Protein laboratories need to concentrate or desalt small samples in the microcentrifuges they already own. We want to offer them a single-use 0.5 ml centrifugal ultrafilter with its own capped collection tube.

1. It takes up to 500 µl per load and holds back molecules above about 50 kDa.
2. It runs in 45 degree fixed-angle rotors at 14,000 x g. The wells are 11.0 mm round holes for 40 mm long microtubes, which hang by their rims.
3. In any spin it stands no taller than 55 mm from the tube's tip. Empty, it weighs no more than 2.5 g.
4. It has at least 0.8 cm² of working membrane, so that spin times stay short.
5. However long it is spun, 10 to 20 µl of concentrate remains. Users forget their timers.
6. The concentrate can be taken out with a 200 µl pipette tip, about 1 mm across at its end, or spun into a clean tube at 1,000 x g.
7. The tube catches the whole 500 µl of filtrate below the filter. It can be closed for storage once the filter is out.
8. Closing takes no more than 40 N of thumb force, and opening takes 5 to 20 N.
9. The user can read the sample volume by eye in 100 µl steps, to within 10%.
10. It works from 4 to 35 °C with water-based buffers and withstands a rinse in 70% ethanol. Nothing in it may leach into the sample.
11. We need 500,000 a year.

We are a clean-room maker of laboratory plastics with our own toolroom, and we mould, weld, print, assemble and pack. Our suppliers cover membranes, films, rubber parts, adhesives, machined and stamped metal, and extruded tube.

---

**What 14,000 x g does to two grams**

The rotor sets the loads. At 14,000 x g the acceleration is 137,000 m/s², and the share along a tube leaning at 45 degrees is 97,000 m/s². I expect about 2.2 g empty, so with 0.5 g of sample the tube hangs from its rim with 0.0027 × 97,000 = 262 N. The filter, its sample and the cap come to about 1.8 g, or 175 N on whatever carries them inside the tube. A full load stands about 18 mm deep along the field, so the pressure at its lower end is 1000 × 137,000 × 0.018 = 2.5 MPa.

The hole sets the widths. An 11.0 hole takes a barrel of 10.8. With a wall of 0.65 the bore is 9.5 at the mouth, and the membranes must fit inside that.

**Finding 0.8 cm² in a 9.5 mm bore**

The simplest filter is a flat disc across the bottom of a cup. Even a disc that filled the whole 9.5 bore would have only 0.71 cm², with nothing left for a seal. It would also run dry. So the membranes must stand upright.

One upright panel could be wide enough, but it works to the end only if it lies on the outer side in the rotor. If it lies on the centre's side, the tilted liquid leaves it early, and about 60 µl would stay behind in the chamber sized here. Two facing panels remove that risk, because one of them is always on the outer side when the insert is turned by half a turn. Each has a working window of 3.6 x 12.0, which gives 0.86 cm² for the pair. They lean 2.5 degrees outward, so the space between them widens from 3.1 at the windows' lower edge to 4.1 at the top. Retained protein slides down the V, and a pipette tip has more room higher up.

The dead stop is a pocket below the windows with no outlet. The windows begin 4.4 above the foot, the pocket's brim is at 4.2 and its floor at 1.1. At 45 degrees, with a panel facing the centre, the brim holds the last liquid as a wedge, 2.2 wide, about 5.4 deep and 2.0 high on average. Less the rounded floor, that is about 21 µl.

Above the windows the chamber opens into a round throat of 6.0 and then a collar bore of 7.45. Pocket, V, throat and funnel hold about 36 + 290 + 140 + 95 = 560 µl below the closed plug, so 500 µl fits.

**Where the insert stands**

A collar resting on the tube's mouth would be the obvious support. But for recovery the insert goes in upside down, and then the widest part would sit on the mouth with all 29.2 mm above it: 40 + 29.2 = 69 mm, well over 55. So the collar is 9.3 across and passes down the bore, and the insert stands on a seat inside the tube either way up.

A plain ledge would trap filtrate, so the seat is the tops of twelve ribs, 17.4 above the tip. They cover 16.9 mm² of the foot, which gives 175 / 16.9 = 10 MPa. Flats on the foot let filtrate past into the gaps between the ribs, and flats on a band higher up let air out. Below the seat the tube holds about 870 µl less 230 µl of ribs, or 640 µl.

The insert's rim ends up at 17.4 + 29.2 = 46.6, and upside down the height is the same.

**Backing a membrane against 2.5 MPa**

I buy the membrane: asymmetric polyethersulfone, 50 kDa, on a nonwoven backing, die-cut. It can't carry the pressure itself, so each panel lies on a grooved underdrain. Five grooves 0.35 wide leave lands of about the same width between them. They run into a cross channel, and two outlets lead out through the back. At full pressure over the whole window a plate carries 2.5 × 43 = 108 N. On its two long rims alone, 0.7 thick and 15 long, that is 5.1 MPa in shear.

The panels could be glued into a housing, but glue is one more thing that can leach. A housing welded from two halves adds a long seam under pressure. Instead I heat-seal each membrane to its plate and injection mould the insert body round both panels. Body and plates are the same clear medical polystyrene, a tough styrene-butadiene grade, so they fuse, and the body covers the membrane's cut edge on all four sides. Beside the plates' rims the body is about 0.9 thick near the windows' lower edge, where the pull is 2.5 × 3.6 / (2 × 0.9) = 5 MPa. The foot is all body, so no joint rests on the ribs.

**One cap for two mouths**

The cap must close the insert during the spin and the bare tube afterwards. I put two thin skirts on one disc: a plug with a lip of 7.55 for the insert, and a wider step with a bead of 9.6 for the tube. Each passes a ridge 0.1 smaller than the bore and seals just behind it with 0.1 of interference. On the insert the step stops on the rim, so the closed height is 46.6 + 3.4 = 50.0.

Tube, strap and cap are one polypropylene moulding, because polypropylene makes hinges that last. There are three, each 0.3 thick. The outer two are 11 apart, which is the height from the tube's hinge at 39 to the cap's top at 50, so the strap stands upright when the insert is shut. The middle one folds the strap when the cap goes on the bare tube.

A tight cap would upset the dead stop. About 210 µl of trapped air would stretch to 690 as the filtrate left, a vacuum of 0.7 bar, which would hold back extra liquid. So a groove 0.6 wide and about 0.1 deep crosses the lip and the step's nose. It is on the strap's side, which faces the rotor's centre and stays dry. It stops short of the bead's crest, so the bare tube still shuts tight.

**Tools and assembly**

At 500,000 a year all three plastic pieces are injection moulded. The tube's tool parts across the flange, 0.7 above its underside, with strap and cap flat on that plane, and bead, lip and ridge strip off the core side. The bore has only about 0.2 degrees of draft, because the inverted collar needs its width all the way down, so the core must be polished lengthwise. The body's tool has two slides that hold the panels against a core pin, which also masks the working membranes. The underdrain needs only a plain two-plate tool.

The order is: seal the membranes to their plates, load two panels into the body's tool, mould the body, test it with air pressure, stand it in a tube and bag it with the cap open.

**Check against the brief**

1. Volume: met, about 560 µl below the plug. The cut-off rests on the bought membrane and is to be tested.
2. Rotor: the fit is met, 10.8 in 11.0 and 40 long. Strength at 14,000 x g is to be tested. The barrel wall carries about 13 MPa, but the flange bends as well, and at 1.3 thick the ring sum below gives only about 200 N at 40 °C against 262 N. That falls short, and a thicker wall would stop the inverted collar. A tube that gives way at full speed can burst and unbalance the rotor, so the flange is 2.0 thick and grows downward, which leaves the bore free. If polypropylene yields at about 22 MPa at 40 °C, this ring, 1.45 wide, resists rolling with 22 × 1.45 × 2.0² / 4 = 32 N·mm. The wall pulls 0.43 inside the hole's edge, so the flange holds 2π × 32 / 0.43 = 470 N. The wall's 20.7 mm² then gives way first, at 22 × 20.7 = 455 N. A chamfered hole lengthens the 0.43: at 0.77, a chamfer of 0.34, the flange holds only 2π × 32 / 0.77 = 261 N. So the widest chamfer among the rotors must be found, the flange made thicker if it comes near that, and the spin at 40 °C must include it.
3. Height and mass: met, 50.0 closed, 46.6 in recovery, 2.2 g.
4. Membrane: met, 0.86 cm².
5. Remainder: narrowly missed, about 21 µl with a panel facing the centre and 11 µl with the insert turned diagonally. Nothing keys the insert in the tube, so the instructions show it with a panel facing the centre. Some users will still get it wrong, and windows that began at 3.8 would leave them only 7 µl, against 14 with a panel facing the centre. Beginning at 4.4 adds 2.2 × 5.4 × 0.6 = 7 µl to the 14, and about 60% of that to the 7. The shoulder from the pocket's brim to the windows rises only 0.2 over 0.44, so at 45 degrees the brim holds liquid back. It must come down from 4.2 to 3.9. Then the windows' edge sets the level, 0.24 lower, which takes off 2.2 × 5.4 × 0.24 = 3 µl and leaves 18. The diagonal 11 µl depends on the windows' corners and stays. Both results are close to a limit, so the remainder must be measured with the insert at several turns. The membrane keeps 2 × 3.6 × 12.0 = 86 mm², still above 0.8 cm².
6. Recovery: the pocket is 2.2 wide for a 1 mm tip, but a careless tip can touch a membrane. To be tested, as is the yield of the reverse spin, which needs a second tube of this design.
7. Filtrate: met, 640 µl below the foot. At 45 degrees a full 500 µl climbs about 2 mm beside the foot, short of the outlets at 4.4. The cap fits the bare tube.
8. Forces: missed. I expect about 30 N to close and 11 to 14 N to open, to be tested, but at the moulding limits closing may reach 54 N, and a little more on the bare tube, whose thick flange stiffens the mouth. If opening rises alike, it reaches 14 × 54 / 30 = 25 N, over the 20 allowed. Both skirts of the cap must be thinner; by how much has to be worked out at both ends of the limits, because opening must stay between 5 and 20 N and the seals tight.
9. Scale: marks at 20 µl and at every 100 µl, without numbers. Accuracy is to be tested.
10. Temperature, ethanol and leaching: to be tested. There is no glue or liner, but moulded-in stress could make polystyrene craze in ethanol.
11. Quantity: the processes suit 500,000 a year. Tool output isn't worked out here.

Two more faults are open. With the strap outward, a full insert can spill through the vent, and nothing keys the tube in the rotor. The instructions must show the strap toward the centre, and a vent that stays dry at every turn has to be worked out before release. And at three times working pressure I expect local yielding beside the underdrains' outlets, so the stress there must be calculated, and a burst test comes first.

**Stiff skirts, high brim**

The model that follows still has the stiff skirts, 0.35 thick at their ends, and the pocket's brim at 4.2. They hold up the release, because the brief is missed until the skirts are thinner and the brim is lower. So does the vent until it stays dry at every turn, and so does the flange until it has been spun at 40 °C, because a failing tube could hurt someone.

design.py (build123d, millimetres) builds the pieces and their assembly, and ends with product, the parts list, where each made piece names the folder of its shop programs. Its other words: bodies: what moves as one, the first standing still; joins: how the copies of a body hold; joints: a tree, each at 0 in the pose drawn; holds_by: the pair that keeps a setting, or hand, or load; stops: copies that meet at the end of a range; loops: pins that close a linkage; order: each copy with the way it comes from, and how far; show: about six seconds of the product at work; stands: false if it is held, hung or bolted down; comes_out: pulls right out; along: threaded on before the wire is fixed; tube: a soft hose that may be pinched shut; limbs: a latch, tab or flap that bends as part of its piece; carries: the load of its use; yearly: how many are made in a year; spec: the ratings, loads, sizes and flows of such a product; tolerances: datums, sizes and fits that matter, by piece.

FILE: design.py
from math import cos, radians, sqrt, tan

from build123d import *


DRAFT, CORE_DRAFT, EDGE_R = 3, 0.5, 0.2

# Tube: the barrel mates with the 11.0 hole of a rotor for 1.5/2 ml tubes
TUBE_D, TUBE_LOW_D, TUBE_H = 10.8, 10.55, 40
FLANGE_D, FLANGE_T, ROOT_R = 12.4, 2, 0.3
CONE_H, TIP_D, TIP_R = 7.1, 3.6, 0.6
MOUTH_D, SEAT_D, SUMP_D = 9.5, 9.35, 9.15  # the inverted insert passes down to the ribs
FLOOR_D, FLOOR_T, SUMP_H = 2.9, 0.9, 7.6
RIBS, RIB_W, RIB_CREST_D, SEAT_Z = 12, 1.3, 6.6, 17.4
FLANGE_Z = TUBE_H - FLANGE_T  # underside of the flange, which hangs on the rotor
DECK_Z = TUBE_H - 1.3  # underside of strap and cap, where the tool parts

STRAP_W = 3.6
STRAP_T, HINGE_T, HINGE_LAND, HINGE_R = 0.8, 0.3, 1.5, 1.1
CAP_X, HINGE_REACH = -25, 7
ROOT_X, FOLD_X, NECK_X = -HINGE_REACH, -13, CAP_X + HINGE_REACH
DISC_D, DISC_T = 11.8, 1.4
TAB_REACH, TAB_W, TAB_T = 9.2, 8, 0.9
STEP_ROOT_D, STEP_D, STEP_H, BEAD_H = 9.6, 9.2, 2, 1.3
PLUG_ROOT_D, PLUG_D, PLUG_H, LIP_H = 7.4, 7.3, 2.4, 0.7
SKIRT_WALL, SKIRT_DRAFT, NOSE_R = 0.35, 2, 0.15  # step and plug are two springy skirts on the disc
VENT_W, VENT_DEPTH = 0.6, 0.1  # lets air into the capped insert as the filtrate leaves
CAP_H = DISC_T + STEP_H

# Both snaps: a bead passes a ridge in the mouth and seals in the bore just behind it
SEAL_PRESS, CATCH = 0.1, 0.1  # on the diameter: the bead over the bore, the ridge under it
RIDGE_GAP, RIDGE_BACK, LEAD_ANGLE = 0.4, 0.1, 10
BEAD_DEPTH, LIP_DEPTH = STEP_H - BEAD_H / 2, PLUG_H - LIP_H / 2  # of the crests below the rims, when shut

# Insert body, heights from its foot
INSERT_H = 29.2
COLLAR_D, COLLAR_Z, COLLAR_BORE = 9.3, 24.4, 7.45
NECK_D, THROAT_D, SHOULDER_H, FUNNEL_H = 8.5, 6, 0.2, 1
BAND_Z, NECK_Z, FOOT_H = 17.6, 18.5, 1.2
BARREL_D, BARREL_LOW_D = 8.7, 8.4
BAND_FLATS, FOOT_FLATS = 8.8, 8.5  # air and filtrate pass these flats
BAND_D, FOOT_D = 9.3, 9.2  # front to back, band and foot centre the insert in the tube
V_ANGLE, V_W = 2.5, 3  # lean of each underdrain, and the width between them at the foot
POCKET_Z, POCKET_W, POCKET_R = 1.1, 2.2, 1
CHAMBER_D, COVER_ANGLE = 5.9, 40  # front to back, and the slope of the frame over the membranes' rims
TICK_Z = (3, 8.1, 13.3, 18.6, 21.9, 25.1)  # 20, 100, 200, 300, 400 and 500 microlitres
TICK_SPAN, TICK_GAP, TICK_W, TICK_DEPTH = 3.8, 1, 0.2, 0.12

# Underdrain and membrane: heat-sealed together, then the body is moulded round them
WINDOW_W, WINDOW_L = 3.6, 12  # the working membrane, 0.86 cm2 for the pair
SILL = 4.4  # sets the dead stop, 21 microlitres in a 45 degree rotor with a panel facing its centre, 11 diagonally
MEMBRANE_T, MEMBRANE_R, SEAL_W, MARGIN = 0.15, 0.6, 0.6, 0.2
PLATE_Z, RIM_T, BACK_W = 1.5, 0.7, 3.8
WEB_T, FLUTE_W, FLUTE_PITCH, BEVEL_ANGLE = 1.5, 0.8, 1.5, 30
GROOVES, GROOVE_W, GROOVE_DEPTH, OUTLET_W, OUTLET_L = 5, 0.35, 0.3, 0.6, 0.8
MEMBRANE_W, MEMBRANE_L = WINDOW_W + 2 * SEAL_W, WINDOW_L + 2 * SEAL_W
DRAIN_W, DRAIN_L = WINDOW_W - 2 * MARGIN, WINDOW_L - 2 * MARGIN
WINDOW_MID = SILL + WINDOW_L / 2
PLATE_W, PLATE_L = MEMBRANE_W + 2 * MARGIN, WINDOW_MID + MEMBRANE_L / 2 + MARGIN - PLATE_Z
PLATE_Y = PLATE_Z + PLATE_L / 2 - WINDOW_MID
CHANNEL_Y, OUTLET_Y = (GROOVE_W - DRAIN_L) / 2, (OUTLET_L - WINDOW_L) / 2

# The underdrains' faces: origin in the window's middle, y up the slope, z outward
SIDES = [Rot(0, 0, turn) * Pos(V_W / 2, 0, 0) * Rot(0, V_ANGLE, 0) * Plane.YZ.location * Pos(0, WINDOW_MID)
         for turn in (0, 180)]
# The sealing die lays the membrane's top rim on this bevel, where the body covers it too
BEVEL = Plane(Pos(0, WINDOW_L / 2) * Rot(BEVEL_ANGLE, 0, 0))


def mouth(bore_d, rim_z, crest_depth):
    """Half outline of a bore's upper end: ridge, lead-in and rim."""
    ridge_r, ridge_z = (bore_d - CATCH) / 2, rim_z - crest_depth + RIDGE_GAP
    lead_r = ridge_r + (rim_z - EDGE_R - ridge_z) * tan(radians(LEAD_ANGLE))
    return [(bore_d / 2, ridge_z - RIDGE_BACK), (ridge_r, ridge_z), (lead_r, rim_z - EDGE_R), (lead_r + EDGE_R, rim_z), (0, rim_z)]


def cap():
    """Open side up: the lip on the narrow plug snaps into the insert, the bead on the wide step into the bare tube."""
    with BuildPart() as part:
        with BuildSketch():  # disc and thumb tab
            Circle(DISC_D / 2)
            SlotCenterPoint(((TAB_W / 2 - TAB_REACH) / 2, 0), (0, 0), TAB_W)
        extrude(amount=DISC_T, taper=DRAFT)
        with BuildSketch(Plane.XZ):  # the tab thins toward its tip
            Polygon((-TAB_REACH, TAB_T), (-DISC_D / 2, DISC_T), (-TAB_REACH, DISC_T), align=None)
        extrude(amount=TAB_W, both=True, mode=Mode.SUBTRACT)
        for root_d, d, top, bead_h, bore_d in ((STEP_ROOT_D, STEP_D, CAP_H, BEAD_H, MOUTH_D),
                                               (PLUG_ROOT_D, PLUG_D, CAP_H + PLUG_H, LIP_H, COLLAR_BORE)):
            inside = d / 2 - SKIRT_WALL
            corner = (inside - (top - DISC_T) * tan(radians(SKIRT_DRAFT)), DISC_T)
            with BuildSketch(Plane.XZ) as skirt:
                with BuildLine():
                    line = Polyline((d / 2, top - bead_h), (root_d / 2, DISC_T), corner, (inside, top), (d / 2, top))
                    ThreePointArc(line @ 1, ((bore_d + SEAL_PRESS) / 2, top - bead_h / 2), line @ 0)
                make_face()
                fillet(skirt.vertices().group_by(Axis.Y)[-1], NOSE_R)
            revolve()
            fillet(part.edges().sort_by_distance((0, *corner))[0], EDGE_R)
        # The vent crosses the lip and the step's nose on the strap's side, which faces the rotor's centre and stays dry
        with BuildSketch(Pos(PLUG_ROOT_D / 2, 0, CAP_H - VENT_DEPTH)):
            Rectangle(STEP_D - PLUG_D, VENT_W, align=(Align.MIN, Align.CENTER))
        extrude(amount=PLUG_H + VENT_DEPTH, taper=-CORE_DRAFT, mode=Mode.SUBTRACT)
    return part.part


def bore():
    """The room in the tube. The ribs carry the insert either way up, and filtrate passes between them."""
    with BuildPart() as part:
        with BuildSketch(Plane.XZ) as half:
            Polygon((0, FLOOR_T), (FLOOR_D / 2, FLOOR_T), (SUMP_D / 2, SUMP_H), (SEAT_D / 2, SEAT_Z),
                    *mouth(MOUTH_D, TUBE_H, BEAD_DEPTH), align=None)
            fillet(half.vertices().sort_by_distance((FLOOR_D / 2, FLOOR_T))[0], TIP_R)
        revolve()
        with BuildSketch(Plane.XY.offset(SEAT_Z)):
            with PolarLocations(SEAT_D / 2, RIBS, 180 / RIBS):
                SlotOverall(SEAT_D - RIB_CREST_D, RIB_W)
        extrude(amount=-SEAT_Z, taper=-CORE_DRAFT, mode=Mode.SUBTRACT)
    return part.part


def make_tube():
    with BuildPart() as tube:
        with BuildSketch(Plane.XZ) as half:
            Polygon((0, 0), (TIP_D / 2, 0), (TUBE_LOW_D / 2, CONE_H), (TUBE_D / 2, FLANGE_Z), (FLANGE_D / 2, FLANGE_Z),
                    (FLANGE_D / 2, TUBE_H), (0, TUBE_H), align=None)
            fillet(half.vertices().sort_by_distance((TIP_D / 2, 0))[0], TIP_R)
            fillet(half.vertices().sort_by_distance((FLANGE_D / 2, TUBE_H))[0], 2 * EDGE_R)
            fillet(half.vertices().sort_by_distance((TUBE_D / 2, FLANGE_Z))[0], ROOT_R)
        revolve()
        with BuildSketch(Plane.XZ):  # strap with three living hinges
            with Locations((CAP_X / 2, DECK_Z + STRAP_T / 2)):
                Rectangle(-CAP_X - TUBE_D, STRAP_T)
            with Locations(*[(x, DECK_Z + HINGE_T + HINGE_R) for x in (ROOT_X, FOLD_X, NECK_X)]):
                SlotCenterToCenter(HINGE_LAND, 2 * HINGE_R, mode=Mode.SUBTRACT)
        extrude(amount=STRAP_W / 2, both=True)
        with Locations((CAP_X, 0, DECK_Z)):
            add(cap())
        add(bore(), mode=Mode.SUBTRACT)
    return tube.part


def chamber():
    """The room for the sample: collar, throat, the V between the membranes, and the dead-stop pocket."""
    def skin(z):
        return V_W / 2 - MEMBRANE_T / cos(radians(V_ANGLE)) + z * tan(radians(V_ANGLE)), z

    high = NECK_Z + FUNNEL_H
    with BuildPart() as part:
        with BuildSketch(Plane.XY.offset(high)):
            Circle(CHAMBER_D / 2)
        extrude(amount=POCKET_Z - EDGE_R - high, taper=CORE_DRAFT)
        fillet(part.edges().sort_by(Axis.Z)[0], POCKET_R)
        with BuildSketch(Plane.XZ) as wedge:  # the sill covers the membranes' lower rims
            Polygon((0, POCKET_Z), (POCKET_W / 2 - SILL * tan(radians(CORE_DRAFT)), POCKET_Z),
                    (POCKET_W / 2, SILL - SHOULDER_H), skin(SILL), skin(high), (0, high), align=None)
            fillet(wedge.vertices().sort_by_distance((POCKET_W / 2, POCKET_Z))[0], POCKET_R)
            mirror(about=Plane.YZ)
        extrude(amount=CHAMBER_D, both=True, mode=Mode.INTERSECT)
        for side in SIDES:  # the frame covers their long rims
            with BuildSketch(side * Pos(0, 0, -MEMBRANE_T)):
                Rectangle(WINDOW_W, INSERT_H)
            extrude(amount=-CHAMBER_D, taper=COVER_ANGLE - 90, mode=Mode.INTERSECT)
        with BuildSketch(Plane.XZ):
            Polygon((0, high - THROAT_D / 2), (THROAT_D / 2, high),
                    (THROAT_D / 2 + (COLLAR_Z - high) * tan(radians(CORE_DRAFT)), COLLAR_Z),
                    (COLLAR_BORE / 2 - PLUG_H * tan(radians(CORE_DRAFT)), COLLAR_Z + FUNNEL_H),
                    *mouth(COLLAR_BORE, INSERT_H, LIP_DEPTH), align=None)
        revolve()
    return part.part


def insert_outside():
    """Foot, barrel, band, neck and collar, with the scale."""
    with BuildPart() as part:
        with BuildSketch(Plane.XZ):
            Polygon((0, 0), (FOOT_D / 2, 0), (FOOT_D / 2, FOOT_H - SHOULDER_H), (BARREL_LOW_D / 2, FOOT_H), (BARREL_D / 2, BAND_Z),
                    (BAND_D / 2, BAND_Z), (BAND_D / 2, NECK_Z - SHOULDER_H), (NECK_D / 2, NECK_Z), (0, NECK_Z), align=None)
        revolve()
        with BuildSketch(Plane.XZ):
            Polygon((-FOOT_FLATS / 2, 0), (FOOT_FLATS / 2, 0), (BAND_FLATS / 2, NECK_Z), (-BAND_FLATS / 2, NECK_Z), align=None)
        extrude(amount=BAND_D, both=True, mode=Mode.INTERSECT)
        with BuildSketch(Plane.XZ) as half:
            Polygon((0, NECK_Z), (NECK_D / 2, NECK_Z), (NECK_D / 2, COLLAR_Z - SHOULDER_H), (COLLAR_D / 2, COLLAR_Z),
                    (COLLAR_D / 2, INSERT_H), (0, INSERT_H), align=None)
            fillet(half.vertices().group_by(Axis.X)[-1], EDGE_R)
        revolve()
        for z in TICK_Z:  # a dash on each side of the parting line, running out sideways
            barrel_d = BARREL_LOW_D + (BARREL_D - BARREL_LOW_D) * (z - FOOT_H) / (BAND_Z - FOOT_H)
            r = (COLLAR_D if z > COLLAR_Z else NECK_D if z > NECK_Z else barrel_d) / 2
            with BuildSketch(Plane.XY.offset(z)):
                with Locations((0, -sqrt(r**2 - (TICK_SPAN / 2)**2))), GridLocations(TICK_SPAN + TICK_GAP, 0, 2, 1):
                    Rectangle(TICK_SPAN, r, align=(Align.CENTER, Align.MAX))
                Circle(r - TICK_DEPTH, mode=Mode.SUBTRACT)
            extrude(amount=TICK_W / 2, both=True, mode=Mode.SUBTRACT)
    return part.part


def plate_blank():
    """An underdrain's room in the body, which closes round its rim from both sides."""
    with BuildPart() as part:
        with BuildSketch(Pos(0, PLATE_Y)):
            RectangleRounded(PLATE_W, PLATE_L, MEMBRANE_R)
        extrude(amount=RIM_T, taper=DRAFT)
        fillet(part.edges().group_by(Axis.Z)[-1], EDGE_R)
        with BuildSketch(Pos(0, PLATE_Y, RIM_T)):
            RectangleRounded(BACK_W, PLATE_L - RIM_T, MEMBRANE_R)
        extrude(amount=V_W, taper=DRAFT)
        split(bisect_by=BEVEL)
    return part.part


def make_insert_body():
    with BuildPart() as body:
        add(insert_outside())
        add(chamber(), mode=Mode.SUBTRACT)
        for room in (plate_blank(), make_membrane()):
            with Locations(*SIDES):
                add(room, mode=Mode.SUBTRACT)
    return body.part


def grooves():
    """Drain grooves behind the membrane, and their cross channel."""
    with BuildPart() as part:
        with BuildSketch():
            with GridLocations((DRAIN_W - GROOVE_W) / (GROOVES - 1), 0, GROOVES, 1):
                Rectangle(GROOVE_W, DRAIN_L)
            with Locations((0, CHANNEL_Y)):
                Rectangle(DRAIN_W, GROOVE_W)
        extrude(amount=GROOVE_DEPTH, taper=DRAFT)
    return part.part


def outlets():
    """The filtrate's way from the cross channel out into the flutes."""
    with BuildPart() as part:
        with BuildSketch(Pos(0, OUTLET_Y, GROOVE_DEPTH)):
            with GridLocations(FLUTE_PITCH, 0, 2, 1):
                SlotOverall(OUTLET_L, OUTLET_W, rotation=90)
        extrude(amount=WEB_T, taper=-DRAFT)
    return part.part


def make_underdrain():
    """The grooved face at z = 0 carries the membrane; the ribbed back is part of the insert's barrel."""
    with BuildPart() as plate:
        add(plate_blank())
        with Locations(SIDES[0].inverse() * Pos(0, 0, FOOT_H)):
            Cone(BARREL_LOW_D / 2, BARREL_D / 2, BAND_Z - FOOT_H, align=None, mode=Mode.INTERSECT)
        with BuildSketch(Pos(0, PLATE_Y, WEB_T)):  # two flutes core out the back
            with GridLocations(FLUTE_PITCH, 0, 2, 1):
                SlotOverall(PLATE_L - 3 * RIM_T, FLUTE_W, rotation=90)
        extrude(amount=WEB_T, taper=-DRAFT, mode=Mode.SUBTRACT)
        add(grooves(), mode=Mode.SUBTRACT)
        add(outlets(), mode=Mode.SUBTRACT)
    return plate.part


def make_membrane():
    """Backing at z = 0, skin below."""
    with BuildPart() as membrane:
        with BuildSketch(Plane.XY.offset(-MEMBRANE_T)):
            RectangleRounded(MEMBRANE_W, MEMBRANE_L, MEMBRANE_R)
        extrude(amount=RIM_T)
        split(bisect_by=BEVEL.offset(-MEMBRANE_T))
        add(plate_blank(), mode=Mode.SUBTRACT)
    return membrane.part


if __name__ == "__main__":
    underdrain, membrane = make_underdrain(), make_membrane()
    seat = Location((0, 0, SEAT_Z))
    assembly = Compound(children=[
        Location((0, 0, 0)) * make_tube(),  # Tube-1
        seat * make_insert_body(),  # Insert body-1
        *[seat * side * underdrain for side in SIDES],  # Underdrain
        *[seat * side * membrane for side in SIDES],  # Membrane
    ])

RIM_Z, HINGE_Z = SEAT_Z + INSERT_H, DECK_Z + HINGE_T
LIFT = TUBE_H - SEAT_Z + 2
INSERT = ["Insert body-1", "Underdrain-1", "Underdrain-2", "Membrane-1", "Membrane-2"]
PLUG_SEAL = ["cap", "Insert body-1"]
CREST_BAND, BORE_BAND = [-0.03, 0.06], [-0.05, 0.04]  # both seals keep 0.03 to 0.21 of press
COLLAR_AT = [0, -COLLAR_D / 2, RIM_Z - 2]
THUMB_AT, TAB_AT = [CAP_X, 0, DECK_Z], [CAP_X - TAB_REACH + 1, 0, DECK_Z + TAB_T]
FEED_AT, DRAIN_AT = [(Pos(0, 0, SEAT_Z) * SIDES[0] * Pos(FLUTE_PITCH / 2, OUTLET_Y, z)).position for z in (-1, GROOVE_DEPTH)]

product = {
    "name": "Centrifugal ultrafilter 0.5 ml, 50 kDa PES",
    "yearly": 500000,
    "pieces": {
        "Tube": {"folder": "tube", "material": "PP medical", "finish": "clear"},
        "Insert body": {"folder": "insert_body", "material": "PS medical", "finish": "clear"},
        "Underdrain": {"folder": "underdrain", "material": "PS medical", "finish": "clear"},
        "Membrane": {"bought": "PES ultrafiltration membrane 50 kDa on nonwoven backing, die-cut", "material": "PES",
                     "finish": "white plastic", "grams": 0.006},
    },
    "bodies": {"tube": ["Tube-1"], "insert": INSERT},
    "joins": [["Membrane-1", "Underdrain-1", "weld"], ["Membrane-2", "Underdrain-2", "weld"],  # heat seals round the rim
              *[["Insert body-1", copy, "overmould"] for copy in INSERT[1:]]],
    "joints": [{"name": "insert", "type": "turn-slide", "on": "tube", "moves": "insert", "at": [0, 0, SEAT_Z], "axis": [0, 0, 1],
                "range": [0, LIFT], "comes_out": True}],
    "stops": [{"joint": "insert.slide", "at": 0, "between": ["Insert body-1", "Tube-1"]},
              {"joint": "cap", "at": 180, "between": PLUG_SEAL}],
    "limbs": [{"name": "cap", "of": "Tube-1", "box": [[2 * CAP_X, -DISC_D, SEAT_Z], [NECK_X, DISC_D, RIM_Z]],
               "at": [CAP_X / 2, 0, (DECK_Z + RIM_Z + CAP_H) / 2], "axis": [0, 1, 0], "range": [0, 180],
               "holds_by": PLUG_SEAL},
              {"name": "strap", "of": "Tube-1", "box": [[NECK_X, -DISC_D, SEAT_Z], [ROOT_X, DISC_D, RIM_Z]],
               "at": [ROOT_X, 0, HINGE_Z], "axis": [0, 1, 0], "range": [0, 90]}],
    "loops": [{"between": ["strap", "cap"], "type": "slot", "at": [NECK_X, 0, HINGE_Z], "axis": [0, 1, 0], "along": [-1, 0, 0]}],
    "order": [{"put": ["Tube-1"]},
              {"group": "insert", "steps": [
                  {"put": ["Underdrain-1"]}, {"put": ["Membrane-1"], "from": [-1, 0, 0], "travel": 5},
                  {"group": "left panel", "steps": [{"put": ["Underdrain-2"]}, {"put": ["Membrane-2"], "from": [1, 0, 0], "travel": 5}]},
                  {"put": ["@left panel"], "from": [-1, 0, 0], "travel": 8},
                  {"put": ["Insert body-1"], "from": [0, 0, 1], "travel": 20}]},  # moulded round both panels
              {"put": ["@insert"], "from": [0, 0, 1], "travel": 30}],
    "show": [{"move": {"insert.slide": LIFT}, "seconds": 1.5}, {"move": {"insert.slide": 0}, "seconds": 1.5},
             {"move": {"cap": 180}, "seconds": 1}, {"move": {"cap": 180}, "seconds": 2}],
    "stands": False,  # it hangs by its flange in a rack or rotor
    "carries": [{"on": ["Insert body-1"], "newtons": 175}],  # the full, capped insert on the ribs, at 14,000 x g in a 45 degree rotor
    "tolerances": {  # the crests of lip and bead, and the bores where they seal
        "Tube": {"datums": [[0, FLANGE_D / 2 - EDGE_R, FLANGE_Z]],
                 "features": [{"at": [CAP_X, (COLLAR_BORE + SEAL_PRESS) / 2, DECK_Z + CAP_H + LIP_DEPTH], "size": CREST_BAND},
                              {"at": [CAP_X, (MOUTH_D + SEAL_PRESS) / 2, DECK_Z + DISC_T + BEAD_DEPTH], "size": CREST_BAND},
                              {"at": [0, MOUTH_D / 2, TUBE_H - BEAD_DEPTH], "size": BORE_BAND}]},
        "Insert body": {"datums": [[0, FOOT_D / 4, 0]],
                        "features": [{"at": [0, COLLAR_BORE / 2, INSERT_H - LIP_DEPTH], "size": BORE_BAND},
                                     {"at": [COLLAR_D / 2, 0, INSERT_H - LIP_DEPTH], "size": [-0.1, 0]}]}},  # slides down to the ribs
    "spec": {
        "size": [TAB_REACH - CAP_X + FLANGE_D / 2, FLANGE_D, RIM_Z], "grams": 2.2,
        "mates": [["Tube-1", "tube 2"]],
        "wetted": ["Tube-1", *INSERT], "meets": ["water", "ethanol"], "range_c": [0, 40], "rcf": 14000,  # ethanol to 70% only
        "loads": [{"in": "Insert body-1", "bar": 25}],
        # from the mouth to a membrane's skin, and from the groove behind it to the tube's cone
        "flows": [{"of": "water", "in": [0, 0, RIM_Z - 1], "out": FEED_AT},
                  {"of": "water", "in": DRAIN_AT, "out": [0, 0, SUMP_H]}],
        "acts": [
            {"act": "lower the insert into the tube", "joint": "insert.slide", "from": LIFT, "to": 0, "grip": "Insert body-1", "at": COLLAR_AT,
             "hold": "Tube-1", "by": ["weight"], "curve": [[LIFT, -0.01], [0, -0.01]], "source": "worked"},
            {"act": "fill by pipette", "mate": "tip 200", "at": [0, 0, RIM_Z], "hold": "Tube-1",
             "by": ["weight"], "curve": [[0, 0], [15, 0]], "source": "worked"},
            {"act": "snap cap close", "joint": "cap", "from": 0, "to": 180, "grip": "cap", "at": THUMB_AT, "hold": "Tube-1",
             "by": [PLUG_SEAL, "strap"], "curve": [[0, 0], [175, 0.6], [177.5, 30], [179, -3], [180, 11]], "source": "worked"},
            {"act": "tube from hole", "mate": "tube 2 hole", "grip": "Tube-1", "at": [0, -FLANGE_D / 2, FLANGE_Z + FLANGE_T / 2],
             "by": ["weight"], "curve": [[0, 0.03], [FLANGE_Z, 0.03]], "source": "worked"},
            {"act": "snap cap open", "joint": "cap", "from": 180, "to": 0, "grip": "cap", "at": TAB_AT, "hold": "Insert body-1",
             "by": [PLUG_SEAL], "curve": [[180, 3], [178.8, 11], [177.5, 1], [175, -0.4], [0, 0]], "source": "worked"},
            {"act": "lift the insert out", "joint": "insert.slide", "from": 0, "to": LIFT, "grip": "Insert body-1", "at": COLLAR_AT,
             "hold": "Tube-1", "by": ["weight"], "curve": [[0, 0.01], [LIFT, 0.01]], "source": "worked"},
            # the clean tube is a second Tube, on whose ribs the rim stands
            {"act": "tilt the insert over into a clean tube", "grip": "Insert body-1", "at": COLLAR_AT,
             "by": ["weight"], "curve": [[0, 0], [90, 0.2], [180, 0]], "source": "worked"},
            {"act": "press the cap's bead into the bare tube", "grip": "cap", "at": THUMB_AT, "hold": "Tube-1",
             "by": [["cap", "Tube-1"]], "curve": [[0, 0.6], [0.9, 0.6], [1.4, 30], [1.85, 0], [STEP_H, 13]], "source": "worked"},
            {"act": "prise the cap off the bare tube", "grip": "cap", "at": TAB_AT, "hold": "Tube-1",
             "by": [["cap", "Tube-1"]], "curve": [[0, 5], [0.2, 14], [0.6, 1], [STEP_H, -0.4]], "source": "worked"},
        ],
    },
}
